Survey crews in underground mines need to look into workings, collapses and voids that are unsafe to enter. These places are dark, dripping and gritty, without satellite signals, and a pilot can't avoid every wall. The crews need an inspection drone in a protective cage that survives knocks, lights its own way and brings back a plan and pictures. It will not fly in explosive gas.

It must carry instruments and packs that the crews already own:
- laser scanner: 115 g, 56 mm square, window 29 to 37 mm above its base, four M3 threads on a 44 mm square
- survey camera: 72 g, 86 x 26 x 27 mm, 1/4-20 thread
- battery: 22.2 V, 133 Wh, 720 g, 76 x 98 x 48 mm, varying by 2 mm, with an XT90 plug

The maker is a small drone workshop. It can't cut carbon or glass-fibre plate, and has no money for moulds. Assembly is by hand.

| Need | Target or limit |
|---|---|
| Yearly volume | 40 |
| Size, to pass hatches | 650 wide, 600 long, 350 mm high |
| Flying mass without payload | 3.0 kg at most |
| Extra payload, at the camera | 0.2 kg |
| Hover, all lamps lit | 10 minutes |
| Thrust with payload | at least twice the weight |
| Light | at least 8,000 lm |
| Scanner's view ahead | clear for 20 degrees each side |
| Rotors to a flat wall, roof or floor touching the level drone | at least 30 mm |
| Sideways knock on the cage's side | 100 N |
| Landing, and battery retention | 10 g |
| Emergency stop | cuts all rotors remotely, without the autopilot |
| Access to the electronics | hand tools, 30 minutes |
| Works cost, without scanner and camera | USD 3,500 |

The designer's answer:

**What the mine does to it**

I take 2.64 kg as the flying mass without cables, an estimate to be weighed; the budget I began with was 2.3 kg. The cases are:
- hover: 2.64 x 9.81 / 4 = 6.5 N a rotor
- full thrust: 20 N a rotor
- roof contact at full thrust: 4 x 20 - 26 = 54 N on the crown, taken as 55
- wall knock: 100 N at the middle of a side bumper
- battery at 10 g: 0.72 x 98 = 70 N
- landing at 10 g: 2.64 x 98 = 259 N, or 129 N a foot on two feet

**Decisions**

1. **A low cage, not a ball.** A sphere round rotor tips 284 mm from the centre would stand 568 mm high, against 350 allowed. I use a hexagonal crown on a mast, side bumpers, guard walls at the ends and four legs. Outside it measures 566 x 525 x 301 mm. The openings between rods keep out flat surfaces but not a thin spike of rock; a mesh would add mass and block the sensors. Whether that protects enough in collapses is a question for the crews, whose answer is still needed.

2. **Four 178 mm rotors.** Six of that size would fit the limits too, but on a regular hexagon the front pair would stand at most 28 mm apart instead of 121, with no room between them for the deck that carries scanner and camera, and there would be two more drives to pay for. With 20 N at 22,000 rpm, hover needs 22,000 x √(6.5/20) = 12,500 rpm. Torque is 0.09 N m in hover and 0.09 x 20/6.5 = 0.28 N m at full thrust. The 3506 motor gives 0.15 rated and 0.3 peak, so it needs no reducer. Its shaft runs in two 4 x 9 x 4 ball bearings.

3. **Aluminium arms.** Carbon plate would suit, but this shop can't cut it. Phenolic laminate, at some 7 GPa, is ten times less stiff than 7075-T6. With two rails 6.35 mm deep that taper from 3 to 1.8 mm wide, 20 N at 117 mm tilts the motor of a bare arm about 1 degree in aluminium; phenolic would give about 10. The arms are therefore routed from 6.35 mm 7075 plate, left full depth between lower plate and motor and faced to 5 mm elsewhere. At the outer root bolt the net section is 7.7 x 5 mm: 20 x 136 / 32 = 85 MPa, of 500 MPa yield.

4. **Phenolic where plates work in their plane.** The middle planes of the 2.5 mm lower plate and 2 mm deck lie about 43 mm apart, joined by spacers on the outer arm bolts. They take root moment as pull and push, so cheaper laminate serves. The 1.5 mm guard walls are laminate too. The deck is a closed roof against drip.

5. **Hollow rods in printed joints.** The cage has 7.0 m of 4 x 3 mm carbon tube, weighing 57 g. Solid rod would weigh 131 g for 1.5 times the bending stiffness. Bumpers and mast are 10 x 8.5 mm tube. Even if a bumper carried the 100 N alone across 420 mm, it would see 100 x 420 / 4 / 46.9 = 224 MPa. Its middle rod, at 45 degrees, could take 141 N; at an assumed 100 GPa it buckles near 485 N.

6. **Nylon powder printing for fittings.** There are 30 shapes and 65 pieces in each drone. Moulds at an assumed USD 2,000 each would add USD 1,500 to every drone of the first year. Sintered PA12 also forms angled sockets without supports. Rod seats are 14 mm deep or more, with 4.3 mm bores for epoxy.

7. **A dome that comes off.** Bonding it down would save screws but bury the electronics. Twelve long bolts, eight socket screws, the mast clamp and six releasable ties free it; its bumpers lift out of upward-opening clips. At the corners, aluminium posts carry the bolts' clamping force, so the nylon doesn't creep under it.

8. **Battery below and aft.** Its centre lies 36 mm behind the rotors' centre: 720 x 36 = 25,900 g mm, against 23,600 for camera and scanner ahead. Rims 79 mm apart and foam-faced stops accept the packs' variation. Two straps hold the pack. The payload, 151 mm ahead and 31 to 36 mm to one side, adds 1.2 N to the front rotor on that side.

9. **Instruments above the deck.** An 18 mm mount puts the scanner's window at 204 to 212 mm, over the camera's top at 197.5. The nose rods spread upward and leave 26 degrees clear each side. The camera's lens is on the centre line, so its long end overhangs a rotor, with about 10 mm between blade and case. On its short side the cradle has a bar with two M3 inserts 18 mm apart, so that the extra payload doesn't hang on the camera. The bar's top is at 170.5 mm; a payload of up to 40 x 35 x 33 mm stays below the scanner's window and beside the rotor. At the full 40 mm of width, its middle must lie 5 mm outward of the inserts' middle, to clear the camera's case.

10. **Lamps on the guard.** Four 2,100 lm floods, eleven small lamps and a floor lamp give 9,850 lm. Each flood sits on a skived aluminium sink with about 140 cm² of surface, just outside the rotors' discs, and its driver dims it when hot. The floor lamp serves the flow sensor, which is to hold the drone's position without satellite signals; flights over dark, wet floors have to test that.

11. **A stop outside the autopilot.** The receiver's kill output and an arming switch lie in series and hold on the power board's drive switch. Either opens the supply to all four motors. If the radio link is lost, the kill output stays as it was, so a second output of the receiver is set to fall with the link. It starts a timer on the power board, which opens the drive switch unless the link returns first. Once the timer has opened it, the switch stays open until the arming switch is turned off, so that the rotors can't start again when the crew comes near with the transmitter. The battery plug also pulls out below the tail.

**Making**

- Lower plate, deck, guard walls: routed phenolic; dowel holes in the lower plate reamed.
- Arms: routed 7075, reamed, anodised.
- Fittings and battery tray: sintered PA12, dyed orange for the dome's joints.
- Lamp bezels: ASA, filament printed face down.
- Heat sinks: skived 6063. Posts, spacers and standoffs: turned 6061. Hub cap: laser-cut 5052.
- Grip pad and stop pads: laser-cut rubber and foam.
- Power board and lamp driver: FR4, varnished.
- Bought: carbon tube cut to length, motors, propellers, lamps, controllers, computer, radios, remaining sensors and fasteners.

**Assembly and service**

1. Set inserts in the prints; press dowels into the lower plate; fit its underside sensors and standoffs.
2. Bolt on the arms. Fit the battery socket, power board and speed controller, wired on the bench, then the other boards.
3. Add tray, spacers, motors, end blocks and hangers.
4. Fit legs, feet, lamp holders, guard walls and cross ties.
5. Run motor leads over the arms. Run lamp leads along plate, walls, arms and legs. Push plugs home from above.
6. Close the deck, test rotation and stop, then fit propellers.
7. Bond the dome with slow epoxy and let it cure bolted to the frame, which is its jig.
8. Clip on the side brackets, bond the side ties and fit the foot lamps. Run the side lamps' leads along the bumpers, tie all leads without slack near the rotors, and strap in the battery.

For service, pull the battery, lift the dome, then unscrew the deck. A broken bonded rod must be drilled out, or its crown or undercarriage replaced whole.

**Check against the brief**

| Target | Verdict |
|---|---|
| 40 a year | Met: no moulds |
| 650 x 600 x 350 mm | To be checked with the wider cage: now 566 x 525 x 301 |
| 3.0 kg | To be tested: about 2.64 kg before cables and the open points below |
| 0.2 kg payload | To be tested: thrust and trim allow it, and the camera cradle has a mount for it, with 33 mm of height below the scanner's window |
| 10 minutes' hover | Missed: 133 x 0.8 / 630 W gives 10.1 minutes, with nothing in hand, and some 28 g of cable uses up the 0.1, while the leads to motors and floods alone weigh some 35 g; with payload, an estimated 690 W gives 9.2. Larger, slower propellers must cut the power, but ask more torque for the same thrust; they, their motors and a wider cage have to be worked out, and add mass |
| Twice the weight | To be tested: the 120 A limit gives about 20 x (30/40)^⅔ = 16.5 N a rotor, or 2.4 times before cables |
| 8,000 lm | To be tested: 9,850 at rated output, but the floods dim when hot |
| Scanner 20 degrees each side | Met: 26 |
| Rotor gap 30 mm | To be checked with the larger propellers: now 45 at the sides from an upright wall, about 34 from one that leans away |
| 100 N knock | To be tested on the whole cage |
| 10 g | Missed for now: the deck is doubtful under the battery's 70 N; it must be thicker, by how much has to be worked out, as a stiffer deck also draws more of the load. Landing on two feet would bend a bare arm at the outer root bolt to 129 x 158 / 32 = 637 MPa, over its yield; what the cage takes off it has to be worked out, for both plates too, and the arm's root made wider or thicker if that is too little. Then to be tested: tray bolts must stay tight |
| Emergency stop | To be tested before propellers go on: it works only while the radio link holds; if the link is lost, the receiver keeps its kill output and the drone hovers for 5 s, then lands. The timer outside the autopilot then opens the drive switch unless the link returns first. It is set just longer than this hover and the longest landing together; that landing has to be timed |
| Access in 30 minutes | To be tested: 20 screws, one clamp, six ties, then eight deck screws |
| USD 3,500 | Not costed, which has to be done before release; printed fittings, phenolic plates and bought tube serve it |
| Instruments and battery | Met: their threads, plug and pack variation are accommodated |

Other trade-offs: the body's sides are open, so coated boards and the roof are meant to resist drip but earn no water rating; a drip test has to show that they do, and running in grit how long the open motors last. Full current is for short bursts; held long in still air, it would overheat the speed controller's capacitor. The flight controller ends each burst before that, and holds off the next until the capacitor has cooled; a test must give both times. Under the roof push, the lower plate has an estimated 1.3 times margin on lasting strength.

**Open points, not yet in the model below**

- These hold up its release: thicker deck, arms and plates worked out for landing, larger propellers with their motors and cage, the works cost, and the crews' answer on whether the cage's openings protect enough.
- So do two tests that give settings: the longest landing, for the stop timer, and the capacitor's heating and cooling, for the burst limit.

design.py (build123d, millimetres) builds the pieces and their assembly, and ends with product, the parts list, where each made piece names the folder of its shop programs. Its other words: bodies: what moves as one, the first standing still; joins: how the copies of a body hold; joints: a tree, each at 0 in the pose drawn; cables: drawn only; order: each copy with the way it comes from, and how far; show: about six seconds of the product at work; yearly: how many are made in a year; spec: the ratings, loads, sizes and flows of such a product; drives: what moves each axis; tools: tool points with their payload; balances: it walks, flies, swims or balances. Part 1 of 3:

FILE: design.py
"""Caged quadcopter for underground inspection. The nose points to -y, the feet stand on z = 0."""
from math import atan2, cos, degrees, floor, pi, radians, sin, tan

from build123d import *


# Sizes are those of the rear left quarter (+x, +y); the other three mirror it.
QUARTERS = [(-1, -1), (-1, 1), (1, 1), (1, -1)]  # rotors 1 to 4: front right, rear right, rear left, front left
X, Y, Z, O = Vector(1, 0, 0), Vector(0, 1, 0), Vector(0, 0, 1), Vector()
UP = (Align.CENTER, Align.CENTER, Align.MIN)
CUT = Mode.SUBTRACT

# Fasteners and fits
M3_CLEAR, M2_CLEAR, M3_HEAD_ROOM = 3.4, 2.4, 6.4
INSERT_D, INSERT_L, INSERT_HOLE = 4, 5, 6.5  # M3 heat-set inserts
LEAD_IN, GLUE_PORT = 0.5, 1.5  # a rod that runs through a socket goes in dry, and epoxy is injected through a port
DOWEL_D, DOWEL_L, DOWEL_FIT = 3, 6, 0.02  # ISO 2338: so much tight in the plate and free in the arm
WASHER = (9, 3.2, 0.8)  # ISO 7093 M3
GROMMET_HOLE = 12  # for cable grommets
ROD_D, ROD_BORE, SOCKET_D, SEAT = 4, 4.3, 9, 16  # rods are bonded SEAT deep
TUBE_D, TUBE_BORE, COLLAR_D = 10, 10.3, 15
ROD_WALL, TUBE_WALL = 0.5, 0.75  # both are hollow

# Arms and centre plates
ARM_ANGLE, ARM_Z, ARM_T, ARM_W = 40, 114, 5, 16
ARM_TOP = ARM_Z + ARM_T
ARM_BOLTS, ARM_DOWELS = (36, 59), (43, 66.5)  # radii from the centre
ROOT_W, ROOT_TAPER = 7.5, (45, 78)  # the root widens to the arm between these radii
SPAN_T, SPAN_ENDS, SPAN_BLEND = 6.35, (74, 167), 3  # between lower plate and motor pad the arm is deeper on its underside
MOTOR_R, MOTOR_PAD_D, MOTOR_PCD = 195, 42, 19  # motor base: four M3 on a 19 mm circle
POSTS, TIP_R, TIP_D = (312, 329), 325, 26
POST_BORE, POST_SEAT, LUG_DROP = 6.6, 2, 0.4  # the posts pass through the holder's lugs and stand in pockets of the elbow
HOLDER_SCREW, HOLDER_PEG, TIP_SLOT_W, TIP_SLOT_L = sum(POSTS) / 2, 301, 7, 12
ARM_TIES, ARM_RIM, ARM_BOSS, ARM_RUNG, WINDOW_R = (105, 150), 1.2, 6.5, 2, 2  # what stands between the arm's windows
ARM_RAILS = [(ROOT_TAPER[1], 3), (SPAN_ENDS[1], 1.8), (HOLDER_PEG - 2, 1.5)]  # radius and width of its two rails
PLATE_T, PLATE_HALF, NOSE_Y = 2.5, 28, 192
PLATE_Z = ARM_Z - PLATE_T
PLATE_TIES = (-128, 105)  # y of the ties that hold the flood leads on the lower plate
DECK_TOP, DECK_T, DECK_WAIST = 157, 2, 44
DECK_Z = DECK_TOP - DECK_T
SPACER_D, SPACER_FLATS, SPACER_BORE, SPACER_THREAD, BOARD_LIFT = 6.35, 5.5, 3.2, 10, 10
SPACER_CHAMFER, STANDOFF_CHAMFER = 0.3, 0.5
BOARD_Z, BOARD_T = ARM_Z + BOARD_LIFT, 1.6

# Legs and lower cage
LEG_R, LEG_W, LEG_T, BRACE_W, LEG_RAIL, LEG_END = 217, 10, 8, 6, 3, 303
LEG_SCREWS, LEG_TIES, BRACE_Z, GUSSET_R = (224, 276), (54, 88), 46, 270
RAIL_TIE = 245  # radius of the tie that holds the corner lamp's lead on the leg's rail
FOOT_H, FOOT_W, FOOT_BACK, FOOT_TOE, FOOT_NOSE, FOOT_NOSE_Z = 40, 23, 7, 5, 14, 36
TENON, PEG_L, FOOT_FLOOR, FOOT_TWIST = (8.6, 7.6), 12, 5, 45 - ARM_ANGLE  # the tenon clocks the foot
TIE_Z, TIE_OFF, TIE_END, TIE_MOUTH = 25, 9, 14, 34
STAY_HALF, STAY_FOOT, STAY_MOUTH = 20, 4.5, 22
HANGER_TILT, HANGER_L, HANGER_LAMP, HANGER_FLANGE, HANGER_GAP = 12, 58, 41.5, 3, 2.5
HANGER_SCREW = Vector(6, 178, PLATE_Z - HANGER_FLANGE)
SIDE_COLLAR, SIDE_LAMP, SIDE_MOUTH = (25, 39), 52, 82
BUMPER_TIES, POST_TIE_Z = (50, 106, 162), 147
CLIP_D, CLIP_GAP, CLIP_THROAT, CLIP_LEAD = 14, 8.7, 3, 35  # the collars snap on the bumper

# Guard and lamps
GUARD_Y, GUARD_T, GUARD_TOP, PANEL_TOP, PANEL_END, WING_L, WING_T, LUG_T = 256, 3, 157, 163, 206, 58, 1.8, 2.5
WALL_ANGLE, WALL_X, WALL_L, WALL_T, WALL_FLANGE, WALL_LAP = 40, 24, 92, 1.5, 2.5, 15
WALL_Z, WALL_TOPS = 118, (153, 157)
WALL_SCREWS, WALL_SCREW_Z = (8, 84), (125, 147)
LAMP_X, LAMP_Z, BEZEL, EMITTER = 153, 141, (94, 36, 3), (56, 22)
LAMP_WINDOW, LED_BODY, LED_GAP = (86, 28), (60, 24, 4.5), 0.5  # air lies between LED and bezel
LAMP_SCREW_X, LAMP_WIRE_X, LED_SCREW_X, LED_THREAD = 35, 25, 15, 4  # all lie between two fins
FINS, FIN_PITCH, FIN_T, FIN_H, SPREADER_T = 16, 5, 0.4, 12, 1.5
SPREADER = ((FINS - 1) * FIN_PITCH + FIN_T, 30)
LEAD_EYE_X, LEAD_EYE, LEAD_EYE_BAR = 140, (8, 6.5), 3  # the flood lead is tied to an eye under the fins
ROUND_LAMP_D, CUP_D, CUP_H, CORNER_LAMP_AT, CORNER_LAMP_Z = 23, 27, 7, 35, 137
STRIP_LAMP, LAMP_BOARD_T = (19, 29), 1.2
PAD_TOP, PAD_T, PAD_Y, PAD_X = 166, 5, 245, (107, 200)
RAIL_Y, RAIL_Z, RAIL_X = 250, 175, (103, 198)
END_BOLT, DECK_SCREW = Vector(17, 187, PLATE_Z), Vector(15.5, 176, DECK_TOP)
CHEEK_X, CHEEK_T, BLOCK_BACK, BLOCK_WALL = 10.3, 2.5, 172, 2
PILOT_Y, PILOT_Z, PILOT_W = 179.5, 132, 19  # micro camera: 19 mm wide, M2 side screws
SOFT_WASHER = (7, 2, 1)  # one on each side of it, squeezed by a fifth

# Dome
CROWN_R, CROWN_Z, CROWN_SEAT = 169, 293, 6
PIN, LUG_W, EYE_R, EYE_OUT, EYE_PLAY = Vector(12, 0, -7), 12, 5.5, 17.5, 0.25  # hinge pin of a node, from its centre
HUB_D, HUB_T, CAP_D, CAP_T, MAST_SEAT, MAST_FLOOR = 30, 10, 38, 0.91, 15, 2
EYE_SEAMS = (10, 14)  # grooves round the eyes, from the middle of the pin
BUMPER_X, BUMPER_Z, ELBOW_Y, ELBOW_D, ELBOW_MOUTH, BUMPER_END = 273, 190, 210, 19, 190, 215
SLEEVE_Y, SLEEVE_SEAT, MID_SEAT = 195, 17, 7
LAMP_APEX, END_APEX, SIDE_APEX = Vector(104, 157, 287), Vector(83, 156, 282), Vector(179, 0, 283)
FAN_SEAT, SIDE_FAN_SEAT, KNUCKLE_SEAT = 12, 16, 6
INNER_END, OUTER_END, NOSE_END = Vector(107, 248, 180), Vector(204, 253, 180), Vector(17, 187, 167)

# Drive: 3506 outrunner, 12 slots and 14 poles, with a 178 mm propeller on an M5 stud
BELL_D, BELL_Z, BELL_TOP, STATOR_D, STATOR_Z, STATOR_H = 42, 7, 29, 35, 11, 6
SLOTS, POLES, SHAFT_D, BEARING_Z = 12, 14, 4, (2, 18)
PROP_D, PROP_Z, PROP_HUB, BLADES = 178, 36, 7, 3
BLADE = [(5, 9, 30), (14, 12, 27), (28, 17, 24), (45, 18, 18), (62, 16, 14), (78, 11, 11), (PROP_D / 2, 4, 10)]  # radius, chord, pitch angle
PROP_PARKED = (10, 50, 10, 50)

# Battery and electronics
BATTERY, BATTERY_Z, PAD_H, TRAY_T = (76, 98, 48), 55, 1, 3
BATTERY_Y, BATTERY_PLAY = 36, 3  # it lies aft, against the weight of camera and scanner; packs differ by 2 either way
TRAY_RIM, TRAY_STOP, TRAY_WINDOW, TRAY_BAR = (2, 7.5), (30, 2.5, 9), (64, 42), 10
STOP_PAD_T, STOP_GAP = 4, 2.8  # foam between each stop and the pack
TRAY_Z = BATTERY_Z + BATTERY[2] + PAD_H
TRAY = (BATTERY[0] + BATTERY_PLAY + 2 * TRAY_RIM[0], BATTERY[1] + 2 * (STOP_GAP + TRAY_STOP[1]))
STRAP_Y, STRAP_W, STRAP_T = 20, 16, 1
STACK, ESC_W, FC_W, GROMMET_H, GROMMET_SQUEEZE = 30.5, 44, 38, 6, 0.6  # controller stack: M3 on a 30.5 mm square
ESC_PAD, CAPACITOR = Vector(10, 25.5), (12.5, 25)
POWER_Y, POWER_SIZE, POWER_HOLES = 88, (54, 82), (46, 74)
DRIVER_Y, DRIVER_SIZE, DRIVER_HOLES = -57, (54, 52), (46, 44)
COMPUTER_Y, COMPUTER, COMPUTER_HOLES = -121, (54, 72), (46, 64)
COMPUTER_PORTS = {"flow": -16, "scanner": -8, "camera": 0, "control": 8, "supply": 16}  # x of each socket
SCANNER_Y, SCANNER_W, SCANNER_Z, SCANNER_HEAD, SCANNER_HOLES = -105, 56, 175, 48, (44, 44)
PLUG_Y, PLUG_BODY, PLUG_HOLES, PLUG_CUP = 150, (21, 10), 29, (5.5, 5, 9)  # XT90 panel plug; x, foot and top of its solder cups
MAIN_LEAD, PHASE_LEAD = 4.4, 2.2  # 12 and 18 AWG
FLOW_Y, FLOOR_LAMP_Y, FLOW_HOLES, SWITCH_Y = -112, -71, 20, 182
CAMERA, CAMERA_Y, CRADLE_H, CAMERA_LENS_X = (86, 26, 27), -160, 13.5, 28  # its lens lies on the centre line, between the nose rods
CRADLE_W, CRADLE_T, CRADLE_EARS, EAR_T = 32, 3, (Vector(21.5, -4), Vector(-10, 21)), 2.5
PAYLOAD_MOUNT = (Vector(22, 9), Vector(40, 9))  # inserts beside the camera, for a payload of up to 40 x 35 x 33
MAST_SCREW, WHIP_AT = 14, Vector(17, 0, 0)
CLAMP_ANGLE, CLAMP_R, CLAMP_Z, CLAMP_HALF, CLAMP_SLIT = 195, 9.5, 12.5, 5.5, 1.6  # the mast's clamp
VIDEO_AT, RECEIVER_AT, ANTENNA_X = Vector(13, -59, DECK_TOP), Vector(0, 60, DECK_TOP), 10
DECK_CABLE_WAYS, PLATE_CABLE_WAYS = (-98, -33, 90), (-143, -90)  # y of each grommet
PLATE_WINDOWS = [(0, 0, 21, 40), (0, -46, 30, 28), (0, 68, 32, 38), (0, 114, 32, 44), (0, -164, 24, 14), (0, 166, 24, 12)]  # x, y, width, length


def polar(r, angle, z=0):
    return Vector(r * cos(radians(angle)), r * sin(radians(angle)), z)


def on_arm(r, z=0, across=0):
    return polar(r, ARM_ANGLE, z) + polar(across, ARM_ANGLE + 90)


def on_wall(s, z=0, depth=0):
    """A point s along the guard wall from the nose, and depth behind its outer face."""
    return Vector(WALL_X, NOSE_Y, z) + polar(s, WALL_ANGLE) + polar(depth, WALL_ANGLE - 90)


def on_wing(s, z=0, depth=0):
    return Vector(PANEL_END, GUARD_Y, z) + polar(s, -45) + polar(depth, -135)


def heading(start, end):
    return (end - start).normalized()


def square(width, length, y=0):
    return [(sx * width / 2, y + sy * length / 2) for sx, sy in QUARTERS]


# Places that follow from the sizes
CORNER_NODE, SIDE_NODE = polar(CROWN_R, 60, CROWN_Z), polar(CROWN_R, 0, CROWN_Z)
CORNER_PIN, PIN_WAY = CORNER_NODE + polar(PIN.X, 60, PIN.Z), polar(1, -30)
SLEEVE_AT, BUMPER_MID = Vector(BUMPER_X, SLEEVE_Y, BUMPER_Z), Vector(BUMPER_X, 0, BUMPER_Z)
TIE = on_arm(LEG_R, TIE_Z) + Vector(TIE_OFF, TIE_OFF)  # where the axes of two tie rods cross
SIDE_TIE, END_TIE = Vector(TIE.X, 0, TIE_Z), Vector(0, TIE.Y, TIE_Z)
STAY_WAY, HANGER_WAY = heading(SIDE_TIE, BUMPER_MID), Vector(0, sin(radians(HANGER_TILT)), cos(radians(HANGER_TILT)))
STAY_TILT = degrees(atan2(STAY_WAY.X, STAY_WAY.Z))
HANGER_AT = END_TIE + HANGER_WAY * ((PLATE_Z - TIE_Z) / HANGER_WAY.Z)
LAMP_AT = Vector(LAMP_X, GUARD_Y, LAMP_Z)
LEAD_EYE_AT = Vector(LEAD_EYE_X, GUARD_Y - GUARD_T, ARM_TOP + LUG_T / 2)
FOOT_FACE = Plane(((FOOT_TOE + FOOT_NOSE) / 2, 0, FOOT_NOSE_Z / 2), x_dir=Y, z_dir=(FOOT_NOSE_Z, 0, FOOT_TOE - FOOT_NOSE))
MOTOR_HOLES = [polar(MOTOR_PCD / 2, 45 + 90 * k) for k in range(4)]
BOLT_AT = on_arm(ARM_BOLTS[1])


def span(start, end, skip_start, skip_end):
    """A rod between two sockets: where it starts, its way and its length in whole millimetres."""
    way = heading(start, end)
    return start + way * skip_start, way, floor((end - start).length - skip_start - skip_end + 0.001)


RODS = {
    "Crown rod": span(SIDE_NODE, CORNER_NODE, CROWN_SEAT, CROWN_SEAT),
    "Inner lamp rod": span(LAMP_APEX, INNER_END, FAN_SEAT, 0),
    "Outer lamp rod": span(LAMP_APEX, OUTER_END, FAN_SEAT, 0),
    "Nose rod": span(END_APEX, NOSE_END, KNUCKLE_SEAT, 0),
    "Long bumper rod": span(SIDE_APEX, SLEEVE_AT, SIDE_FAN_SEAT, SLEEVE_SEAT),
    "Short bumper rod": span(SIDE_APEX, BUMPER_MID, SIDE_FAN_SEAT, MID_SEAT),
    "Lamp rail": span(Vector(RAIL_X[1], RAIL_Y, RAIL_Z), Vector(RAIL_X[0], RAIL_Y, RAIL_Z), 0, 0),
    "Cross tie": span(TIE, TIE - X * 2 * TIE.X, TIE_END, TIE_END),
    "Side tie": span(TIE, TIE - Y * 2 * TIE.Y, TIE_END, TIE_END),
    "Side stay": span(BUMPER_MID + Y * STAY_HALF, SIDE_TIE + Y * STAY_HALF, SIDE_MOUTH - SEAT, STAY_FOOT),
    "Hanger rod": span(END_TIE + X * STAY_HALF, HANGER_AT + X * STAY_HALF, STAY_FOOT, HANGER_GAP),
}
TUBES = {"Bumper": 2 * BUMPER_END, "Mast": CROWN_Z - HUB_T / 2 - DECK_TOP - MAST_FLOOR}
SPACERS = {"Deck spacer": DECK_Z - ARM_TOP, "Corner post": GUARD_TOP + POST_SEAT - ARM_TOP, "Board standoff": BOARD_LIFT, "Stack spacer": BOARD_LIFT, "Tray sleeve": PLATE_Z - TRAY_Z - TRAY_T}


# Features that many pieces share; each acts on the part being built
def barrel(start, way, d, a, b, mode=Mode.ADD):
    """A cylinder on the line through start, from a to b along way."""
    with Locations(Plane(start + way * a, z_dir=way)):
        Cylinder(d / 2, b - a, align=UP, mode=mode)


def taper(start, way, d0, d1, a, b, mode=Mode.ADD):
    with Locations(Plane(start + way * a, z_dir=way)):
        Cone(d0 / 2, d1 / 2, b - a, align=UP, mode=mode)


def socket(start, way, a, b, d=SOCKET_D):
    """The outside of a socket, with a chamfered mouth at b."""
    barrel(start, way, d, a, b - 0.8)
    taper(start, way, d, d - 1.6, b - 0.8, b)


def bore(start, way, a, b, d=ROD_BORE):
    """A bore with a lead-in at its mouth b."""
    barrel(start, way, d, a, b, CUT)
    taper(start, way, d, d + 2 * LEAD_IN, b - LEAD_IN, b, CUT)


def glue_port(on_axis, out):
    barrel(on_axis, out, GLUE_PORT, 0, 9, CUT)


def insert_hole(mouth, into, depth=INSERT_HOLE):
    barrel(mouth, into, INSERT_D, 0, depth, CUT)


def ball(centre, d):
    with Locations(Location(centre, (17, 23, 0))):
        Sphere(d / 2)


def web(corners, thick):
    extrude(Face(Wire.make_polygon(corners)), thick / 2, both=True)


def prism(corners, height, mode=Mode.ADD):
    extrude(Face(Wire.make_polygon(corners)), height, dir=Z, mode=mode)


def link(a, b, normal, width, start, end, mode=Mode.ADD):
    """A bar with round ends from a to b, from start to end along normal."""
    with BuildSketch(Plane((a + b) / 2 + normal * start, x_dir=b - a, z_dir=normal)) as bar:
        SlotCenterToCenter((b - a).length, width)
    extrude(bar.sketch, end - start, dir=normal, mode=mode)


def lamp_seat(face, outline, window):
    """The recess for a small lamp's board, and the opening behind it for its leads."""
    with Locations(face):
        for size, depth in ((outline, LAMP_BOARD_T), (window[:-1], window[-1])):
            if len(size) == 1:
                Cylinder(size[0] / 2, 2 * depth, mode=CUT)
            else:
                Box(*size, 2 * depth, mode=CUT)


ROUND_SEAT, STRIP_SEAT = (ROUND_LAMP_D + 0.4,), (STRIP_LAMP[0] + 0.4, STRIP_LAMP[1] + 0.4)


# ---- Routed plates
LAMINATE = "phenolic laminate"


def plate(outline, thick, holes, windows=()):
    with BuildPart() as part:
        extrude(outline, thick)
        for x, y, d in holes:
            with Locations((x, y, thick)):
                Hole(d / 2)
        if windows:
            with BuildSketch() as cutouts:
                for x, y, width, length in windows:
                    with Locations((x, y)):
                        RectangleRounded(width, length, min(width, length, 10) * 0.4)
            extrude(cutouts.sketch, thick, mode=CUT)
    return part.part


ARM_ALLOY = "aluminium 7075-T6"
ARM_HOLES = [*[(r, 0, M3_CLEAR) for r in (*ARM_BOLTS, *LEG_SCREWS, *POSTS, HOLDER_SCREW)], *[(r, 0, DOWEL_D + DOWEL_FIT) for r in ARM_DOWELS],
             *[(MOTOR_R + p.X, p.Y, M3_CLEAR) for p in MOTOR_HOLES]]


def tapered(stations):
    """A polygon that is symmetric about the arm's axis, from (radius, width) pairs."""
    return [(r, -w / 2) for r, w in stations] + [(r, w / 2) for r, w in stations[::-1]]


def arm_windows():
    """They leave two rails, with bosses for the motor, rungs under the cable ties and over the leg, a fork for the holder's peg and a bar under the posts."""
    with BuildSketch() as windows:
        with Locations((MOTOR_R, 0)):
            Circle(MOTOR_PAD_D / 2 - ARM_RIM)
            Rectangle(MOTOR_PAD_D, ARM_W, mode=CUT)
        with Locations((TIP_R, 0)):
            Circle(TIP_D / 2 - ARM_RIM)
            Rectangle(TIP_D, ARM_BOSS, mode=CUT)
        Polygon(*tapered([(r, ARM_W - 2 * rail) for r, rail in ARM_RAILS]), align=None)
        with Locations(*[(MOTOR_R + p.X, p.Y) for p in MOTOR_HOLES]):
            Circle(ARM_BOSS / 2, mode=CUT)
        for radii, width in (((*ARM_TIES, LEG_R - (LEG_W - ARM_RUNG) / 2), ARM_RUNG), (LEG_SCREWS, ARM_BOSS)):
            with Locations(*[(r, 0) for r in radii]):
                Rectangle(width, ARM_W, mode=CUT)
        fillet([v for v in windows.vertices() if abs(v.X - SPAN_ENDS[1]) > 0.01], WINDOW_R)
        with Locations((ARM_RAILS[-1][0], 0)):
            RectangleRounded(TIP_SLOT_L, TIP_SLOT_W, WINDOW_R)
    return windows.sketch


def make_arm():
    """x is the radius. The faces that bear on lower plate and leg lie at z = 0."""
    with BuildPart() as arm:
        with BuildSketch(Plane.XY.offset(ARM_T)) as outline:
            Polygon(*tapered([(ARM_BOLTS[0], ROOT_W), (ROOT_TAPER[0], ROOT_W), (ROOT_TAPER[1], ARM_W), (TIP_R, ARM_W)]), align=None)
            for r, d in ((ARM_BOLTS[0], ROOT_W), (MOTOR_R, MOTOR_PAD_D), (TIP_R, TIP_D)):
                with Locations((r, 0)):
                    Circle(d / 2)
            fillet([v for v in outline.vertices() if abs(v.Y) > 1 and v.X > ARM_DOWELS[0]], 15)
        extrude(amount=-SPAN_T)
        with BuildSketch(Plane.XZ):
            for r, side in zip(SPAN_ENDS, (-1, 1)):
                with Locations((r + side * (TIP_R / 2 - SPAN_BLEND), -SPAN_T)):
                    RectangleRounded(TIP_R, 2 * SPAN_T, SPAN_BLEND)
        extrude(amount=MOTOR_PAD_D, both=True, mode=CUT)
        extrude(arm_windows(), SPAN_T, both=True, mode=CUT)
        for x, y, d in ARM_HOLES:
            with Locations((x, y, ARM_T)):
                Hole(d / 2)
    return arm.part


def quartered(point, d):
    return [(sx * point.X, sy * point.Y, d) for sx, sy in QUARTERS]


BOARD_PLACES = [*square(*POWER_HOLES, POWER_Y), *square(*DRIVER_HOLES, DRIVER_Y), *square(*COMPUTER_HOLES, COMPUTER_Y)]
PLATE_HOLES = [
    *[hole for point in (on_arm(ARM_BOLTS[0]), BOLT_AT, END_BOLT, HANGER_SCREW) for hole in quartered(point, M3_CLEAR)],
    *[hole for r in ARM_DOWELS for hole in quartered(on_arm(r), DOWEL_D - DOWEL_FIT)],
    *[(x, y, M3_CLEAR) for x, y in (*square(STACK, STACK), *BOARD_PLACES)],
    *[(s * PLUG_HOLES / 2, PLUG_Y, M3_CLEAR) for s in (-1, 1)],
    *[(s * FLOW_HOLES / 2, y, M2_CLEAR) for y in (FLOW_Y, FLOOR_LAMP_Y) for s in (-1, 1)],
    *[(0, y, GROMMET_HOLE) for y in PLATE_CABLE_WAYS],
]
PLUG_WINDOW = (0, PLUG_Y, PLUG_BODY[0] + 0.6, PLUG_BODY[1] + 0.6)


def waisted(corners, radius):
    """An outline that is symmetric about x = 0, from its right half, with rounded corners."""
    with BuildSketch() as outline:
        Polygon(*corners, *[(-x, y) for x, y in reversed(corners)], align=None)
        fillet(outline.vertices(), radius)
    return outline.sketch


def make_lower_plate():
    wide, shoulder = BOLT_AT.X + 11, BOLT_AT.Y + 11
    half = [(PLATE_HALF, NOSE_Y), (PLATE_HALF, shoulder + 6), (wide, shoulder), (wide, shoulder - 16), (wide - 22, 14)][::-1]
    return plate(waisted([(x, -y) for x, y in half[::-1]] + half, 5), PLATE_T, PLATE_HOLES, [*PLATE_WINDOWS, PLUG_WINDOW])


DECK_HOLES = [
    *[hole for point in (BOLT_AT, END_BOLT, DECK_SCREW) for hole in quartered(point, M3_CLEAR)],
    *[(0, s * MAST_SCREW, M3_CLEAR) for s in (-1, 1)],
    *[(ear.X, CAMERA_Y + ear.Y, M3_CLEAR) for ear in CRADLE_EARS],
    *[(x, y, M3_CLEAR) for x, y in square(*SCANNER_HOLES, SCANNER_Y)],
    *[(0, y, GROMMET_HOLE) for y in DECK_CABLE_WAYS],
    (0, SWITCH_Y, 6.2),
]


def make_deck():
    """A closed roof over the boards, against drip and falling grit. It is wide where it carries the mast."""
    wide = BOLT_AT.X + 5.5
    half = [(DECK_WAIST, BOLT_AT.Y - 12), (wide, BOLT_AT.Y - 5), (wide, BOLT_AT.Y + 5), (PLATE_HALF, BOLT_AT.Y + 10), (PLATE_HALF, BLOCK_BACK - 2), (WALL_X, NOSE_Y)]
    return plate(waisted([(x, -y) for x, y in half[::-1]] + half, 3), DECK_T, DECK_HOLES)


WALL_TIE_AT = 46
WALL_HOLES = [(s, z - WALL_Z, M3_CLEAR) for s in WALL_SCREWS for z in WALL_SCREW_Z] + [(WALL_TIE_AT, 9, M3_CLEAR)]


def make_guard_wall():
    with BuildSketch() as outline:
        Polygon((0.2, 0), (WALL_L, 0), (WALL_L, WALL_TOPS[1] - WALL_Z), (0.2, WALL_TOPS[0] - WALL_Z), align=None)
        fillet(outline.vertices(), 1.5)
    return plate(outline.sketch, WALL_T, WALL_HOLES)


def make_leg():
    """A flat truss under the arm. Origin: on the post's axis, at floor level."""
    rail_z, edge = ARM_Z - LEG_RAIL, LEG_W / 2
    knee, reach = Vector(edge, 0, BRACE_Z), rail_z - BRACE_Z - 6
    with BuildPart() as leg:
        with BuildSketch(Plane.XZ):
            Polygon((-edge, FOOT_H), (edge, FOOT_H), (edge, ARM_Z - 13), (edge + 7, ARM_Z - 10), (edge + 7, rail_z), (GUSSET_R - LEG_R, rail_z), (GUSSET_R - LEG_R, ARM_Z - 17),
                    (GUSSET_R - LEG_R + 12, ARM_Z - 12), (LEG_END - LEG_R, ARM_Z - 1.5), (LEG_END - LEG_R, ARM_Z), (-edge, ARM_Z), align=None)
        extrude(amount=LEG_T / 2, both=True)
        middle = knee + Vector(1, 0, 1) * 27
        link(knee - Vector(1, 0, 1), knee + Vector(1, 0, 1) * (reach - 1), Y, BRACE_W, -LEG_T / 2 + 1, LEG_T / 2 - 1)
        link(middle, Vector(edge + 1, 0, ARM_Z - 10), Y, BRACE_W, -LEG_T / 2 + 1.5, LEG_T / 2 - 1.5)
        with Locations((0, 0, FOOT_H - PEG_L)):
            Box(*TENON, PEG_L, align=UP)
        chamfer(leg.edges().group_by(Axis.Z)[0], LEAD_IN)
        insert_hole(Z * (FOOT_H - PEG_L), Z, PEG_L + 4)
        link(-X, X, Z, 5, FOOT_H + 4, ARM_Z, CUT)  # the post is hollow
        for r in LEG_SCREWS:
            insert_hole(Vector(r - LEG_R, 0, ARM_Z), -Z)
    return leg.part


FOOT_WIRE = Vector(0, 6.5, 15)


def foot(twist):
    """x points outward along the diagonal, and the mortise is turned to the leg by twist. One tie rod is pushed in through the lamp's recess, and the other stops in its socket."""
    cross = Vector(TIE_OFF / cos(radians(45)), 0, TIE_Z)
    ways = [polar(1, 135), polar(1, -135)]
    with BuildPart() as part:
        with BuildSketch(Plane.XZ):
            Polygon((-FOOT_BACK + 2, 0), (FOOT_TOE, 0), (FOOT_NOSE, FOOT_NOSE_Z), (FOOT_TOE + 2, FOOT_H), (-FOOT_BACK, FOOT_H), (-FOOT_BACK, 14), align=None)
        extrude(amount=FOOT_W / 2, both=True)
        for s in (-1, 1):
            prism([Vector(-FOOT_BACK - 1, s * 3), Vector(2.5, s * (FOOT_W / 2 + 1)), Vector(-FOOT_BACK - 1, s * (FOOT_W / 2 + 1))], FOOT_H, CUT)
        for way in ways:
            socket(cross, way, 9, TIE_MOUTH)
            web([cross + way * 11, cross + way * (TIE_MOUTH - 1), cross + way * (TIE_MOUTH - 1) - Z * 4, cross + way * 22 - Z * 14, cross + way * 14 - Z * 20], 2.5)
        for way, start in zip(ways, (-6, TIE_END)):
            bore(cross, way, start, TIE_MOUTH)
            glue_port(cross + way * (TIE_END + TIE_MOUTH) / 2, Z)
        with Locations(Location((0, 0, FOOT_H - PEG_L), (0, 0, twist))):
            Box(TENON[0] + 0.25, TENON[1] + 0.25, PEG_L, align=UP, mode=CUT)
        barrel(O, Z, M3_CLEAR, 0, FOOT_H, CUT)
        barrel(O, Z, M3_HEAD_ROOM, 0, FOOT_H - PEG_L - FOOT_FLOOR, CUT)
        lamp_seat(FOOT_FACE, STRIP_SEAT, (STRIP_LAMP[0] - 4, STRIP_LAMP[1] - 4, 3.5))
        barrel(FOOT_WIRE, X, 3, -12, 12, CUT)
        with Locations(FOOT_FACE.location * Pos(0, -4.5, 0)):
            Box(STRIP_LAMP[0] - 4, 14, 16, mode=CUT)  # cored out behind the lamp
    return part.part


def make_foot_right():
    return foot(-FOOT_TWIST)


def make_foot_left():
    return foot(FOOT_TWIST)


def make_tie_joint():
    """Sits on the middle of a tie rod, which runs along y, and takes two stays."""
    half = STAY_HALF + 5
    with BuildPart() as joint:
        barrel(O, Y, SOCKET_D - 0.6, -half, half)
        for s in (-1, 1):
            socket(Y * s * STAY_HALF, Z, 0, STAY_MOUTH, SOCKET_D - 1)
        profile = [(STAY_HALF, 0), (STAY_HALF, 15), (9, 13), (5, 8)]
        web([Vector(0, y, z) for y, z in profile] + [Vector(0, -y, z) for y, z in profile[::-1]], 3)
        for s in (-1, 1):
            bore(O, Y * s, 0, half)
            bore(Y * s * STAY_HALF, Z, STAY_FOOT, STAY_MOUTH)
            glue_port(Y * s * half / 2, -Z)
    return joint.part


SIDE_FACE = Plane((2.5, 0, -SIDE_LAMP), x_dir=Y, z_dir=X)


def make_side_bracket():
    """Clips under the bumper, which runs along y, and carries the side lamp. The clips open upward, so that the dome lifts out."""
    middle, up = sum(SIDE_COLLAR) / 2, Z.rotate(Axis.Y, -STAY_TILT)
    across = Y.cross(up)
    jaw = [(CLIP_GAP / 2, 0), (CLIP_GAP / 2, CLIP_THROAT), (CLIP_GAP / 2 + 6 * tan(radians(CLIP_LEAD)), CLIP_THROAT + 6)]
    opening = Face(Wire.make_polygon([across * u + up * v for u, v in jaw] + [across * -u + up * v for u, v in jaw[::-1]]))
    with BuildPart() as bracket:
        with BuildSketch(Plane.YZ) as panel:
            with Locations((0, -SIDE_LAMP)):
                RectangleRounded(2 * STAY_HALF - 2, STRIP_LAMP[1] + 9, 4)
        extrude(amount=SIDE_FACE.origin.X)
        extrude(panel.sketch, -0.7)
        for s in (-1, 1):
            barrel(O, Y * s, CLIP_D, *SIDE_COLLAR)
            link(Vector(0, s * middle, -3), Vector(0, s * 14, -36), X, 8, -3, 3)
            socket(Y * s * STAY_HALF, -Z, SIDE_LAMP - 10, SIDE_MOUTH, SOCKET_D - 1)
        for s in (-1, 1):
            bore(O, Y * s, 0, SIDE_COLLAR[1], TUBE_BORE)
            bore(Y * s * STAY_HALF, -Z, SIDE_MOUTH - SEAT, SIDE_MOUTH)
        extrude(opening, SIDE_COLLAR[1], both=True, mode=CUT)
        lamp_seat(SIDE_FACE, STRIP_SEAT, (STRIP_LAMP[0] - 4, STRIP_LAMP[1] - 4, 6))
    return bracket.part


HANGER_OUT = X.cross(HANGER_WAY) * -1
HANGER_FACE = Plane(-HANGER_WAY * HANGER_LAMP + HANGER_OUT * CUP_H, x_dir=X, z_dir=HANGER_OUT)


def hanger(length, lamp):
    """Two sleeves for the hanger rods, on a flange that is screwed under the lower plate."""
    with BuildPart() as part:
        with BuildSketch(Plane.XY.offset(-HANGER_FLANGE)):
            with Locations((0, 4.5)):
                RectangleRounded(2 * STAY_HALF + 12, 23, 4)
        extrude(amount=HANGER_FLANGE)
        for s in (-1, 1):
            socket(X * s * STAY_HALF, -HANGER_WAY, 1.5, length, SOCKET_D - 1)
        if lamp:
            with BuildSketch(Plane(O, x_dir=X, z_dir=HANGER_OUT)):
                with Locations((0, (length + 0.5) / 2)):
                    Rectangle(2 * STAY_HALF, length - 2.5)
                with Locations((0, 15)):
                    RectangleRounded(22, 17, 7, mode=CUT)
            extrude(amount=1.1, both=True)
            barrel(HANGER_FACE.origin, -HANGER_OUT, CUP_D, 0, CUP_H)
            lamp_seat(HANGER_FACE, ROUND_SEAT, (ROUND_LAMP_D - 5, CUP_H - 1.5))
            barrel(HANGER_FACE.origin, -HANGER_OUT, 4, 0, 12, CUT)
        for s in (-1, 1):
            bore(X * s * STAY_HALF, -HANGER_WAY, -2, length)
            barrel(Vector(s * HANGER_SCREW.X, HANGER_SCREW.Y - HANGER_AT.Y), -Z, M3_CLEAR, 0, HANGER_FLANGE, CUT)
    return part.part


def make_lamp_hanger():
    return hanger(HANGER_L, True)


def make_tail_hanger():
    return hanger(SEAT + HANGER_GAP, False)


BLOCK_AT = Vector(0, NOSE_Y, ARM_Z)


def make_end_block():
    """Closes the body at nose and tail and carries two guard walls. The pilot camera sits between its cheeks."""
    here = lambda p: p - BLOCK_AT
    height, back, cheek = DECK_Z - ARM_Z, BLOCK_BACK - NOSE_Y, CHEEK_X + CHEEK_T
    column, boss, pivot = here(END_BOLT), here(DECK_SCREW), here(Vector(0, PILOT_Y, PILOT_Z))
    behind = WALL_T + WALL_FLANGE
    with BuildPart() as block:
        prism([Vector(0, 0), Vector(0, -BLOCK_WALL), Vector(WALL_X, -BLOCK_WALL), Vector(WALL_X, 0)], height)
        prism([Vector(0, -1), Vector(0, back), Vector(cheek, back), Vector(cheek, -1)], BLOCK_WALL)
        barrel(Vector(HANGER_SCREW.X, HANGER_SCREW.Y - NOSE_Y), Z, 8, 0, 7)
        prism([Vector(CHEEK_X, -1), Vector(CHEEK_X, back), Vector(cheek, back), Vector(cheek, -1)], height)
        barrel(Vector(column.X, column.Y), Z, 7.6, 0, height)
        barrel(Vector(boss.X, boss.Y), Z, 7.6, height - 9, height)
        wing = [(-3, 0), (0, 0), (0, WALL_T), (WALL_LAP, WALL_T), (WALL_LAP, behind), (-2, behind), (-5, 2)]
        prism([here(on_wall(s, WALL_Z, depth)) for s, depth in wing], WALL_TOPS[0] - WALL_Z)
        for z in WALL_SCREW_Z:
            barrel(here(on_wall(WALL_SCREWS[0], z, WALL_T)), polar(1, WALL_ANGLE - 90), 8.4, 0, INSERT_HOLE)
            insert_hole(here(on_wall(WALL_SCREWS[0], z, WALL_T)), polar(1, WALL_ANGLE - 90))
        barrel(Vector(column.X, column.Y), Z, M3_CLEAR, 0, height, CUT)
        insert_hole(Vector(boss.X, boss.Y, height), -Z)
        barrel(Vector(HANGER_SCREW.X, HANGER_SCREW.Y - NOSE_Y), Z, INSERT_D, 0, 7, CUT)
        barrel(pivot, X, M2_CLEAR, 0, cheek, CUT)
        mirror(about=Plane.YZ)
        barrel(pivot, Y, 15, 0, 20, CUT)
    return block.part


CORNER_FACE = Plane(on_wing(CORNER_LAMP_AT, CORNER_LAMP_Z, -CUP_H), z_dir=polar(1, 45))
WALL_END = (GUARD_Y - NOSE_Y) / sin(radians(WALL_ANGLE))


def make_lamp_holder_right():
    """The guard's front face, its corner wing and the lugs into which the corner posts are bonded. A peg and a screw hold it on the arm. Origin: middle of the lamp."""
    here = lambda p: p - LAMP_AT
    corner, behind, inward = on_wall(WALL_END, ARM_TOP), WALL_T + WALL_FLANGE, polar(1, WALL_ANGLE - 90)
    with BuildPart() as holder:
        prism([here(p) for p in (corner, corner - Y * GUARD_T, on_wing(0, ARM_TOP) - Y * GUARD_T, on_wing(0, ARM_TOP))], PANEL_TOP - ARM_TOP)
        flange = [(WALL_END, 0), (WALL_L + 0.2, 0), (WALL_L + 0.2, WALL_T), (WALL_L - WALL_LAP, WALL_T), (WALL_L - WALL_LAP, behind), (WALL_END + 2, behind), (WALL_END + 2, 3)]
        prism([here(on_wall(s, ARM_TOP, depth)) for s, depth in flange], GUARD_TOP - ARM_TOP)
        web([here(on_wall(s, z, WALL_T + WALL_FLANGE / 2)) for s, z in ((WALL_L - WALL_LAP, GUARD_TOP - 1), (WALL_END, GUARD_TOP - 1), (WALL_END, PAD_TOP), (WALL_L + 2, PAD_TOP), (WALL_L - WALL_LAP, GUARD_TOP))], WALL_FLANGE)
        prism([here(on_wing(s, ARM_TOP, depth)) for s, depth in ((0, 0), (WING_L, 0), (WING_L, WING_T), (0, WING_T))], GUARD_TOP - ARM_TOP)
        for z, start in ((ARM_TOP, HOLDER_PEG), (GUARD_TOP - LUG_DROP - LUG_T, POSTS[0])):
            link(here(on_arm(start, z)), here(on_arm(POSTS[1], z)), Z, 11, 0, LUG_T)
            prism([here(p) for p in (on_arm(POSTS[0], z), on_arm(POSTS[1], z), on_wing(WING_L - 1, z, 1), on_wing(WING_L - 22, z, 1))], LUG_T)
        socket(here(on_arm(HOLDER_PEG, ARM_TOP)), -Z, 0, 3, TIP_SLOT_W - 0.25)
        barrel(here(on_arm(HOLDER_SCREW, ARM_TOP)), Z, 8, 0, INSERT_HOLE)
        insert_hole(here(on_arm(HOLDER_SCREW, ARM_TOP)), Z)
        for x in PAD_X:
            under = PAD_TOP - PAD_T
            knee = [(PAD_Y, PAD_TOP), (PAD_Y, under), (PAD_Y + 3.5, under), (GUARD_Y - GUARD_T + 0.5, under - 4.5), (GUARD_Y - 0.5, under - 4.5), (GUARD_Y - 0.5, PAD_TOP)]
            web([here(Vector(x, y, z)) for y, z in knee], 10)
            barrel(here(Vector(x, PAD_Y, PAD_TOP)), -Z, 10, 0, PAD_T)
            barrel(here(Vector(x, PAD_Y, PAD_TOP)), -Z, M3_CLEAR, 0, PAD_T, CUT)
        with Locations(here(LEAD_EYE_AT)):
            Box(*LEAD_EYE, LUG_T, align=(Align.CENTER, Align.MAX, Align.CENTER))
            Box(M3_CLEAR, LEAD_EYE[1] - LEAD_EYE_BAR, LUG_T, align=(Align.CENTER, Align.MAX, Align.CENTER), mode=CUT)
        face = Plane(here(CORNER_FACE.origin), z_dir=CORNER_FACE.z_dir)
        barrel(face.origin, -face.z_dir, CUP_D, 0, CUP_H + 1)
        lamp_seat(face, ROUND_SEAT, (ROUND_LAMP_D - 5, CUP_H + 1))
        barrel(face.origin, -face.z_dir, 4, 0, CUP_H + WING_T, CUT)
        with BuildSketch(Plane.XZ):
            RectangleRounded(*LAMP_WINDOW, 1)
        extrude(amount=GUARD_T, mode=CUT)
        for r in POSTS:
            bore(here(on_arm(r)), Z, ARM_TOP, GUARD_TOP - LUG_DROP, POST_BORE)
        for z in WALL_SCREW_Z:
            barrel(here(on_wall(WALL_SCREWS[1], z, WALL_T)), inward, 8.4, 0, INSERT_HOLE)
            insert_hole(here(on_wall(WALL_SCREWS[1], z, WALL_T)), inward)
    return holder.part


def make_lamp_holder_left():
    return mirror(make_lamp_holder_right(), Plane.YZ)


def make_lamp_bezel():
    """z points out of the lamp; z = 0 lies on the holder's face."""
    with BuildPart() as bezel:
        with BuildSketch():
            RectangleRounded(*BEZEL[:2], 1)
        extrude(amount=BEZEL[2])
        chamfer(bezel.edges().group_by(Axis.Z)[-1], 0.5)
        with BuildSketch():
            RectangleRounded(LAMP_WINDOW[0] - 0.5, LAMP_WINDOW[1] - 0.5, 1)
        extrude(amount=-GUARD_T)
        Box(EMITTER[0] + 2 * LED_GAP, EMITTER[1] + 2 * LED_GAP, 4 * GUARD_T, mode=CUT)
        with Locations((0, 0, -GUARD_T)):
            Box(LED_BODY[0] + 2 * LED_GAP, LED_BODY[1] + 2 * LED_GAP, LED_BODY[2] + LED_GAP, align=UP, mode=CUT)
        with Locations(*[(x, y, -GUARD_T) for x, y in square(2 * LAMP_SCREW_X + 3, 16)]):
            Box(9, 8.4, GUARD_T + 1.4, align=UP, mode=CUT)  # pockets
        for s in (-1, 1):
            barrel(X * s * LAMP_SCREW_X, Z, 1.7, -GUARD_T, 2.4, CUT)  # pilot for a 2.2 tapping screw
    return bezel.part


SPREADER_HOLES = [0, *[s * x for s in (-1, 1) for x in (LED_SCREW_X, LAMP_WIRE_X, LAMP_SCREW_X)]]


def make_heat_spreader():
    """The flood LED is screwed to its flat face, z = 0, on thermal paste. The fins stand upright."""
    with BuildPart() as sink:
        Box(*SPREADER, SPREADER_T, align=UP)
        with BuildSketch(Plane.XY.offset(SPREADER_T)):
            with GridLocations(FIN_PITCH, 1, FINS, 1):
                Rectangle(FIN_T, SPREADER[1])
        extrude(amount=FIN_H)
        for x in SPREADER_HOLES:
            barrel(X * x, Z, M2_CLEAR, 0, SPREADER_T, CUT)
    return sink.part


TRAY_WINDOWS = [(0, s * (TRAY_WINDOW[1] + TRAY_BAR) / 2, *TRAY_WINDOW) for s in (-1, 1)]


def make_battery_tray():
    """Hangs on metal sleeves, so that the arms' bolts clamp no plastic. Two padded stops take the battery's knocks fore and aft. Origin: over the middle of the pack."""
    rise, bolts = PLATE_Z - TRAY_Z, [Vector(x, y - BATTERY_Y) for x, y, d in quartered(BOLT_AT, 0)]
    with BuildPart() as tray:
        with BuildSketch():
            RectangleRounded(*TRAY, 5)
        extrude(amount=TRAY_T)
        with Locations((0, 0, -TRAY_STOP[2])):
            with GridLocations(1, TRAY[1] - TRAY_STOP[1], 1, 2):
                Box(*TRAY_STOP, align=UP)
        with Locations((0, 0, -TRAY_RIM[1])):
            with GridLocations(TRAY[0] - TRAY_RIM[0], 1, 2, 1):
                Box(TRAY_RIM[0], BATTERY[1] - 8, TRAY_RIM[1], align=UP)
        for bolt in bolts:
            root = Vector(bolt.X * 0.8, max(bolt.Y, 6 - TRAY[1] / 2))
            link(bolt, root, Z, 9, 0, TRAY_T)
            barrel(bolt, Z, WASHER[0] + 3.6, 0, rise)
        with BuildSketch():
            for x, y, width, length in TRAY_WINDOWS:
                with Locations((x, y)):
                    RectangleRounded(width, length, 4)
        extrude(amount=TRAY_T, mode=CUT)
        for bolt in bolts:
            barrel(bolt, Z, SPACER_D + 0.3, 0, rise, CUT)
            barrel(bolt, Z, WASHER[0] + 0.6, -TRAY_RIM[1], TRAY_T, CUT)
    return tray.part


def make_grip_pad():
    with BuildSketch() as outline:
        RectangleRounded(BATTERY[0] - 2, BATTERY[1] + 2, 5)
    return plate(outline.sketch, PAD_H, [], TRAY_WINDOWS)


def make_stop_pad():
    with BuildSketch() as outline:
        RectangleRounded(TRAY_STOP[0], TRAY_STOP[2] - 2, 1)
    return plate(outline.sketch, STOP_PAD_T, [])

def make_scanner_mount():
    """Stands on the deck, and lifts the scanner's window over camera, elbows and bumpers."""
    height = SCANNER_Z - DECK_TOP
    with BuildPart() as mount:
        with BuildSketch(Plane.XY.offset(height - 2)):
            RectangleRounded(SCANNER_HOLES[0] + 9, SCANNER_HOLES[1] + 9, 4.5)
            RectangleRounded(SCANNER_HOLES[0] - 3, SCANNER_HOLES[1] - 3, 8, mode=CUT)
        extrude(amount=2)
        with Locations(*square(*SCANNER_HOLES)):
            Cylinder(3.6, height, align=UP)
            Cylinder(M3_CLEAR / 2, height, align=UP, mode=CUT)
    return mount.part


def make_camera_cradle():
    """A hollow pedestal under the lens. A lip clocks the camera, and two ears hold it on the deck. The bar at its side takes the payload."""
    depth = CAMERA[1] + 2.4
    with BuildPart() as cradle:
        with BuildSketch(Pos(0, 1.2) * Plane.XY.location):
            RectangleRounded(CRADLE_W, depth, 3)
        extrude(amount=CRADLE_H)
        with Locations((0, CAMERA[1] / 2 + 1.3, CRADLE_H)):
            Box(CRADLE_W - 8, 2.2, 5, align=UP)
        for ear in CRADLE_EARS:
            link(ear, ear * 0.6, Z, 9, 0, EAR_T)
            barrel(ear, Z, M3_CLEAR, 0, EAR_T, CUT)
        link(Vector(12, PAYLOAD_MOUNT[1].Y), PAYLOAD_MOUNT[1], Z, 8.5, 0, CRADLE_H)
        for at in PAYLOAD_MOUNT:
            insert_hole(at + Z * CRADLE_H, -Z)
        with BuildSketch(Pos(0, 1.2) * Plane.XY.location):
            RectangleRounded(CRADLE_W - 3, depth - 3, 1.5)
        extrude(amount=CRADLE_H - CRADLE_T, mode=CUT)
        barrel(O, Z, 6.8, 0, CRADLE_H, CUT)  # for the 1/4-20 tripod screw
    return cradle.part


WHIP_D = 3
CLAMP_AT, CLAMP_WAY = polar(CLAMP_R, CLAMP_ANGLE, CLAMP_Z), polar(1, CLAMP_ANGLE - 90)


def make_mast_foot():
    """The mast stands on the floor of a slit collar, which a bolt draws shut."""
    with BuildPart() as foot:
        link(-Y * MAST_SCREW, Y * MAST_SCREW, Z, 9, 0, EAR_T)
        link(O, WHIP_AT, Z, 7.5, 0, EAR_T)
        socket(O, Z, 0, MAST_FLOOR + MAST_SEAT, COLLAR_D)
        socket(WHIP_AT, Z, 0, 14, 7)
        link(Z * CLAMP_Z, CLAMP_AT, CLAMP_WAY, 7.4, -CLAMP_HALF, CLAMP_HALF)
        barrel(CLAMP_AT, CLAMP_WAY, M3_CLEAR, -CLAMP_HALF, CLAMP_HALF, CUT)
        for s in (-1, 1):
            barrel(CLAMP_AT, CLAMP_WAY * s, M3_HEAD_ROOM + 0.2, CLAMP_HALF, COLLAR_D, CUT)
        with Locations(Location((0, 0, CLAMP_Z - 5.5), (0, 0, CLAMP_ANGLE))):
            Box(COLLAR_D, CLAMP_SLIT, MAST_SEAT, align=(Align.MIN, Align.CENTER, Align.MIN), mode=CUT)
            Box(COLLAR_D, COLLAR_D + 2, 1.2, align=(Align.MIN, Align.CENTER, Align.MIN), mode=CUT)
        bore(O, Z, MAST_FLOOR, MAST_FLOOR + MAST_SEAT, TUBE_BORE)
        bore(WHIP_AT, Z, MAST_FLOOR, 14, WHIP_D + 0.3)
        for s in (-1, 1):
            barrel(Y * s * MAST_SCREW, Z, M3_CLEAR, 0, EAR_T, CUT)
    return foot.part


# ---- Dome joints, printed in orange
def make_hub():
    ways = [polar(1, 60 * k) for k in range(6)]
    with BuildPart() as hub:
        Cylinder(HUB_D / 2, HUB_T)
        socket(O, -Z, 0, HUB_T / 2 + MAST_SEAT, COLLAR_D + 1)
        for way in ways:
            socket(O, way, HUB_D / 2 - 3, CROWN_SEAT + SEAT, SOCKET_D - 0.6)
        for way in ways:
            bore(O, way, CROWN_SEAT, CROWN_SEAT + SEAT)
        bore(O, -Z, HUB_T / 2, HUB_T / 2 + MAST_SEAT, TUBE_BORE)
        insert_hole(Z * HUB_T / 2, -Z)
    return hub.part


def make_hub_cap():
    with BuildSketch() as outline:
        Circle(CAP_D / 2)
    return plate(outline.sketch, CAP_T, [(0, 0, M3_CLEAR)])


def make_crown_node():
    """x points outward. One ring socket is bored through, so that its rod can be pushed in last."""
    ways, mouth = [polar(1, angle) for angle in (120, 180, 240)], CROWN_SEAT + SEAT
    with BuildPart() as node:
        link(O, PIN, Y, 2 * EYE_R, -LUG_W / 2, LUG_W / 2)
        for way in ways:
            socket(O, way, 1.5, mouth)
        web([O, *[way * (mouth - 2) for way in ways]], 5)
        for way, start in zip(ways, (-14, CROWN_SEAT, CROWN_SEAT)):
            bore(O, way, start, mouth)
        glue_port(ways[0] * (CROWN_SEAT + SEAT / 2), Z)
        barrel(PIN, Y, M3_CLEAR, -LUG_W, LUG_W, CUT)
    return node.part


def fan(apex, ends, seat, pin_way, sides, lug_way):
    """Rod sockets that spread from apex, with eyes on the node's pin, which is the origin."""
    ways, mouth = [heading(apex, end) for end in ends], seat + SEAT
    with BuildPart() as part:
        for s in sides:
            barrel(O, pin_way * s, 2 * EYE_R, LUG_W / 2, EYE_OUT)
            for seam in EYE_SEAMS:
                with Locations(Plane(pin_way * s * seam, z_dir=pin_way)):
                    Torus(EYE_R + 0.1, 0.7, mode=CUT)
        if len(sides) == 1:
            ball(apex, SOCKET_D + 2.4)
        for way in ways:
            socket(apex, way, 1 if len(sides) == 1 else 7, mouth, SOCKET_D + 1)
        for a, b in zip(ways, ways[1:]):
            web([apex + a * (seat - 4), apex + a * (mouth - 1.5), apex + b * (mouth - 1.5), apex + b * (seat - 4)], 4.5)
        link(O, -lug_way * 20, pin_way, 2 * EYE_R + 0.8, -LUG_W / 2 - EYE_PLAY * (len(sides) - 1), LUG_W / 2 + EYE_PLAY * (len(sides) - 1), CUT)
        for s in sides:
            barrel(O, pin_way * s, 2 * EYE_R - 1, EYE_OUT, EYE_OUT + 12, CUT)
        barrel(O, pin_way, M3_CLEAR, -EYE_OUT, EYE_OUT, CUT)
        for way in ways:
            bore(apex, way, seat, mouth)
    return part.part


CORNER_LUG = heading(CORNER_NODE, CORNER_PIN)


def make_lamp_fan_right():
    return fan(LAMP_APEX - CORNER_PIN, [INNER_END - CORNER_PIN, OUTER_END - CORNER_PIN], FAN_SEAT, PIN_WAY, [1], CORNER_LUG)


def make_lamp_fan_left():
    return mirror(make_lamp_fan_right(), Plane.YZ)


def make_nose_knuckle_right():
    return fan(END_APEX - CORNER_PIN, [NOSE_END - CORNER_PIN], KNUCKLE_SEAT, PIN_WAY, [-1], CORNER_LUG)


def make_nose_knuckle_left():
    return mirror(make_nose_knuckle_right(), Plane.YZ)


def make_side_fan():
    pin = SIDE_NODE + PIN
    return fan(SIDE_APEX - pin, [BUMPER_MID + Y * s * SLEEVE_Y - pin for s in (-1, 0, 1)], SIDE_FAN_SEAT, Y, [-1, 1], PIN.normalized())


def make_end_sleeve():
    """z runs along the bumper toward its middle; the origin is where the rod's axis meets the bumper's."""
    along = SLEEVE_Y / (SLEEVE_AT - SIDE_APEX).length
    way, start, end = Vector((1 - along**2) ** 0.5, 0, along), SLEEVE_Y - ELBOW_MOUTH + 0.5, 27
    with BuildPart() as sleeve:
        socket(O, Z, start, end, COLLAR_D + 1)
        ball(way * 13, SOCKET_D + 0.4)
        socket(O, way, 13, SLEEVE_SEAT + SEAT)
        web([Z * 12, Z * (end - 1), way * (SLEEVE_SEAT + SEAT - 3)], 4)
        bore(O, Z, 0, end, TUBE_BORE)
        bore(O, way, SLEEVE_SEAT, SLEEVE_SEAT + SEAT)
        glue_port(Z * (start + end) / 2, -X)
    return sleeve.part


def make_middle_sleeve():
    with BuildPart() as sleeve:
        for s in (-1, 1):
            socket(O, Z * s, 0, 13, COLLAR_D + 1)
        socket(O, X, 0, MID_SEAT + SEAT)
        web([Vector(7, 0, -11), Vector(7, 0, 11), Vector(17, 0, 2), Vector(17, 0, -2)], 3)
        for s in (-1, 1):
            bore(O, Z * s, 0, 13, TUBE_BORE)
        bore(O, X, MID_SEAT, MID_SEAT + SEAT)
        glue_port(O, -X)
    return sleeve.part


ELBOW_AT = Vector(BUMPER_X, ELBOW_Y, BUMPER_Z)


def make_elbow_right():
    """A ball end on the bumper, on a slanted arm. The corner posts pilot it, and bear on its inserts. Origin: the ball's centre."""
    inner, outer = [on_arm(r, GUARD_TOP) - ELBOW_AT for r in POSTS]
    root = Vector(outer.X + 3, 0, outer.Z + 8)
    with BuildPart() as elbow:
        link(root, heading(O, root) * 3, Y, 15, -5.5, 5.5)
        fillet(elbow.edges().filter_by(Axis.Y, reverse=True), 2.5)
        link(inner, outer, Z, POST_BORE + 4, 0, 10)
        ball(O, ELBOW_D + 1)
        socket(O, -Y, 0, ELBOW_Y - ELBOW_MOUTH, ELBOW_D - 2)
        bore(O, -Y, ELBOW_Y - BUMPER_END - 1, ELBOW_Y - ELBOW_MOUTH, TUBE_BORE)
        barrel(root * 0.68, Y, 4, -8, 8, CUT)
        for post in (inner, outer):
            bore(post, -Z, -POST_SEAT, 0, POST_BORE)
            insert_hole(post + Z * POST_SEAT, Z)
    return elbow.part


def make_elbow_left():
    return mirror(make_elbow_right(), Plane.YZ)


def lamp_socket(pad_x, end, rail_way, rail_from, tail):
    """Takes a dome rod and the lamp rail. Origin: the mouth of its insert, on the holder's pad."""
    origin = Vector(pad_x, PAD_Y, PAD_TOP)
    way, start, rail = heading(end, LAMP_APEX), end - origin, Vector(0, RAIL_Y - PAD_Y, RAIL_Z - PAD_TOP)
    with BuildPart() as part:
        link(O, Y * (RAIL_Y - PAD_Y + 0.5), Z, 10, 0, 10)
        ball(start - way * tail, SOCKET_D + 2.4)
        socket(start, way, -tail, SEAT, SOCKET_D + 1.6)
        socket(rail, rail_way, 0, SEAT, SOCKET_D - 0.6)
        web([start - way * 2, start + way * (SEAT - 3), rail + rail_way * (SEAT - 4)], 4)
        bore(start, way, 0, SEAT)
        bore(rail, rail_way, rail_from, SEAT)
        glue_port(rail + rail_way * SEAT * 0.7, -Z)
        insert_hole(O, Z)
    return part.part


def make_inner_socket_right():
    return lamp_socket(PAD_X[0], INNER_END, X, -10, 4)


def make_inner_socket_left():
    return mirror(make_inner_socket_right(), Plane.YZ)


def make_outer_socket_right():
    return lamp_socket(PAD_X[1], OUTER_END, -X, PAD_X[1] - RAIL_X[1], 7)


def make_outer_socket_left():
    return mirror(make_outer_socket_right(), Plane.YZ)


def make_nose_socket():
    """Stands on the deck and leans toward x."""
    lean = heading(NOSE_END, END_APEX)
    way, start = Vector((1 - lean.Z**2) ** 0.5, 0, lean.Z), Z * (NOSE_END.Z - DECK_TOP)
    with BuildPart() as part:
        Cylinder(4.8, start.Z, align=UP)
        ball(start, 10.2)
        socket(start, way, 0, SEAT, SOCKET_D - 1)
        bore(start, way, 0, SEAT)
        insert_hole(O, Z)
    return part.part


# ---- Carbon tube, which is bought cut to length, and turned spacers
def tube(d, bore_d, length):
    with BuildPart() as part:
        with BuildSketch():
            Circle(d / 2)
            Circle(bore_d / 2, mode=CUT)
        extrude(amount=length)
    return part.part


CARBON_TUBES = {**{name: (ROD_D, ROD_D - 2 * ROD_WALL, rod[2]) for name, rod in RODS.items()}, **{name: (TUBE_D, TUBE_D - 2 * TUBE_WALL, length) for name, length in TUBES.items()}}


def sleeve(name):
    with BuildPart() as part:
        Cylinder(SPACER_D / 2, SPACERS[name], align=UP)
        chamfer(part.edges().filter_by(GeomType.CIRCLE), SPACER_CHAMFER)
        barrel(O, Z, SPACER_BORE, 0, SPACERS[name], CUT)
    return part.part


def standoff(name):
    """A hexagon for the spanner, tapped M3 at both ends, or right through if it is short."""
    length, land = SPACERS[name], SPACER_FLATS / 2 / cos(radians(30)) - STANDOFF_CHAMFER
    with BuildPart() as part:
        with BuildSketch():
            RegularPolygon(SPACER_FLATS / 2, 6, major_radius=False)
        extrude(amount=length)
        with BuildSketch(Plane.XZ):
            Polygon((0, 0), (land, 0), (land + 1, 1), (land + 1, length - 1), (land, length), (0, length), align=None)
        revolve(axis=Axis.Z, mode=Mode.INTERSECT)
        for mouth, into in ((O, Z), (Z * length, -Z)):
            barrel(mouth, into, 3, 0, SPACER_THREAD, CUT)
            if length > 2 * SPACER_THREAD:
                barrel(mouth, into, 2.5, 0, SPACER_THREAD + 3, CUT)
                taper(mouth, into, 2.5, 0, SPACER_THREAD + 3, SPACER_THREAD + 3.75, CUT)
    return part.part


def make_deck_spacer():
    return standoff("Deck spacer")


def make_corner_post():
    return sleeve("Corner post")


def make_board_standoff():
    return standoff("Board standoff")


def make_stack_spacer():
    """Runs down the stack bolt as a nut: the lower one clamps the plate, the upper one the speed controller."""
    return standoff("Stack spacer")


def make_tray_sleeve():
    return sleeve("Tray sleeve")


# ---- Circuit boards. Where their leads land, from the middle of each board:
POWER_PADS = {"battery +": (-10, 34), "battery -": (10, 34), "drive +": (-10, -34), "drive -": (10, -34),
              "lamps": (22.5, -28), "computer": (22.5, -19), "video": (22.5, -11), "control": (22.5, -1), "receiver": (22.5, 10), "stop": (22.5, 5), "switch": (22.5, 19)}
DRIVER_PLUGS = {"supply": (-11, 21), "enable": (11, 21), "floor": (13.5, -21.5),
                "flood": [(sx * 22.5, sy * 12.5) for sx, sy in QUARTERS], "marker": [(sx * 22.5, sy * 4) for sx, sy in QUARTERS]}
BOARD_CORNER, WIRE_HOLE = 3, 4.4
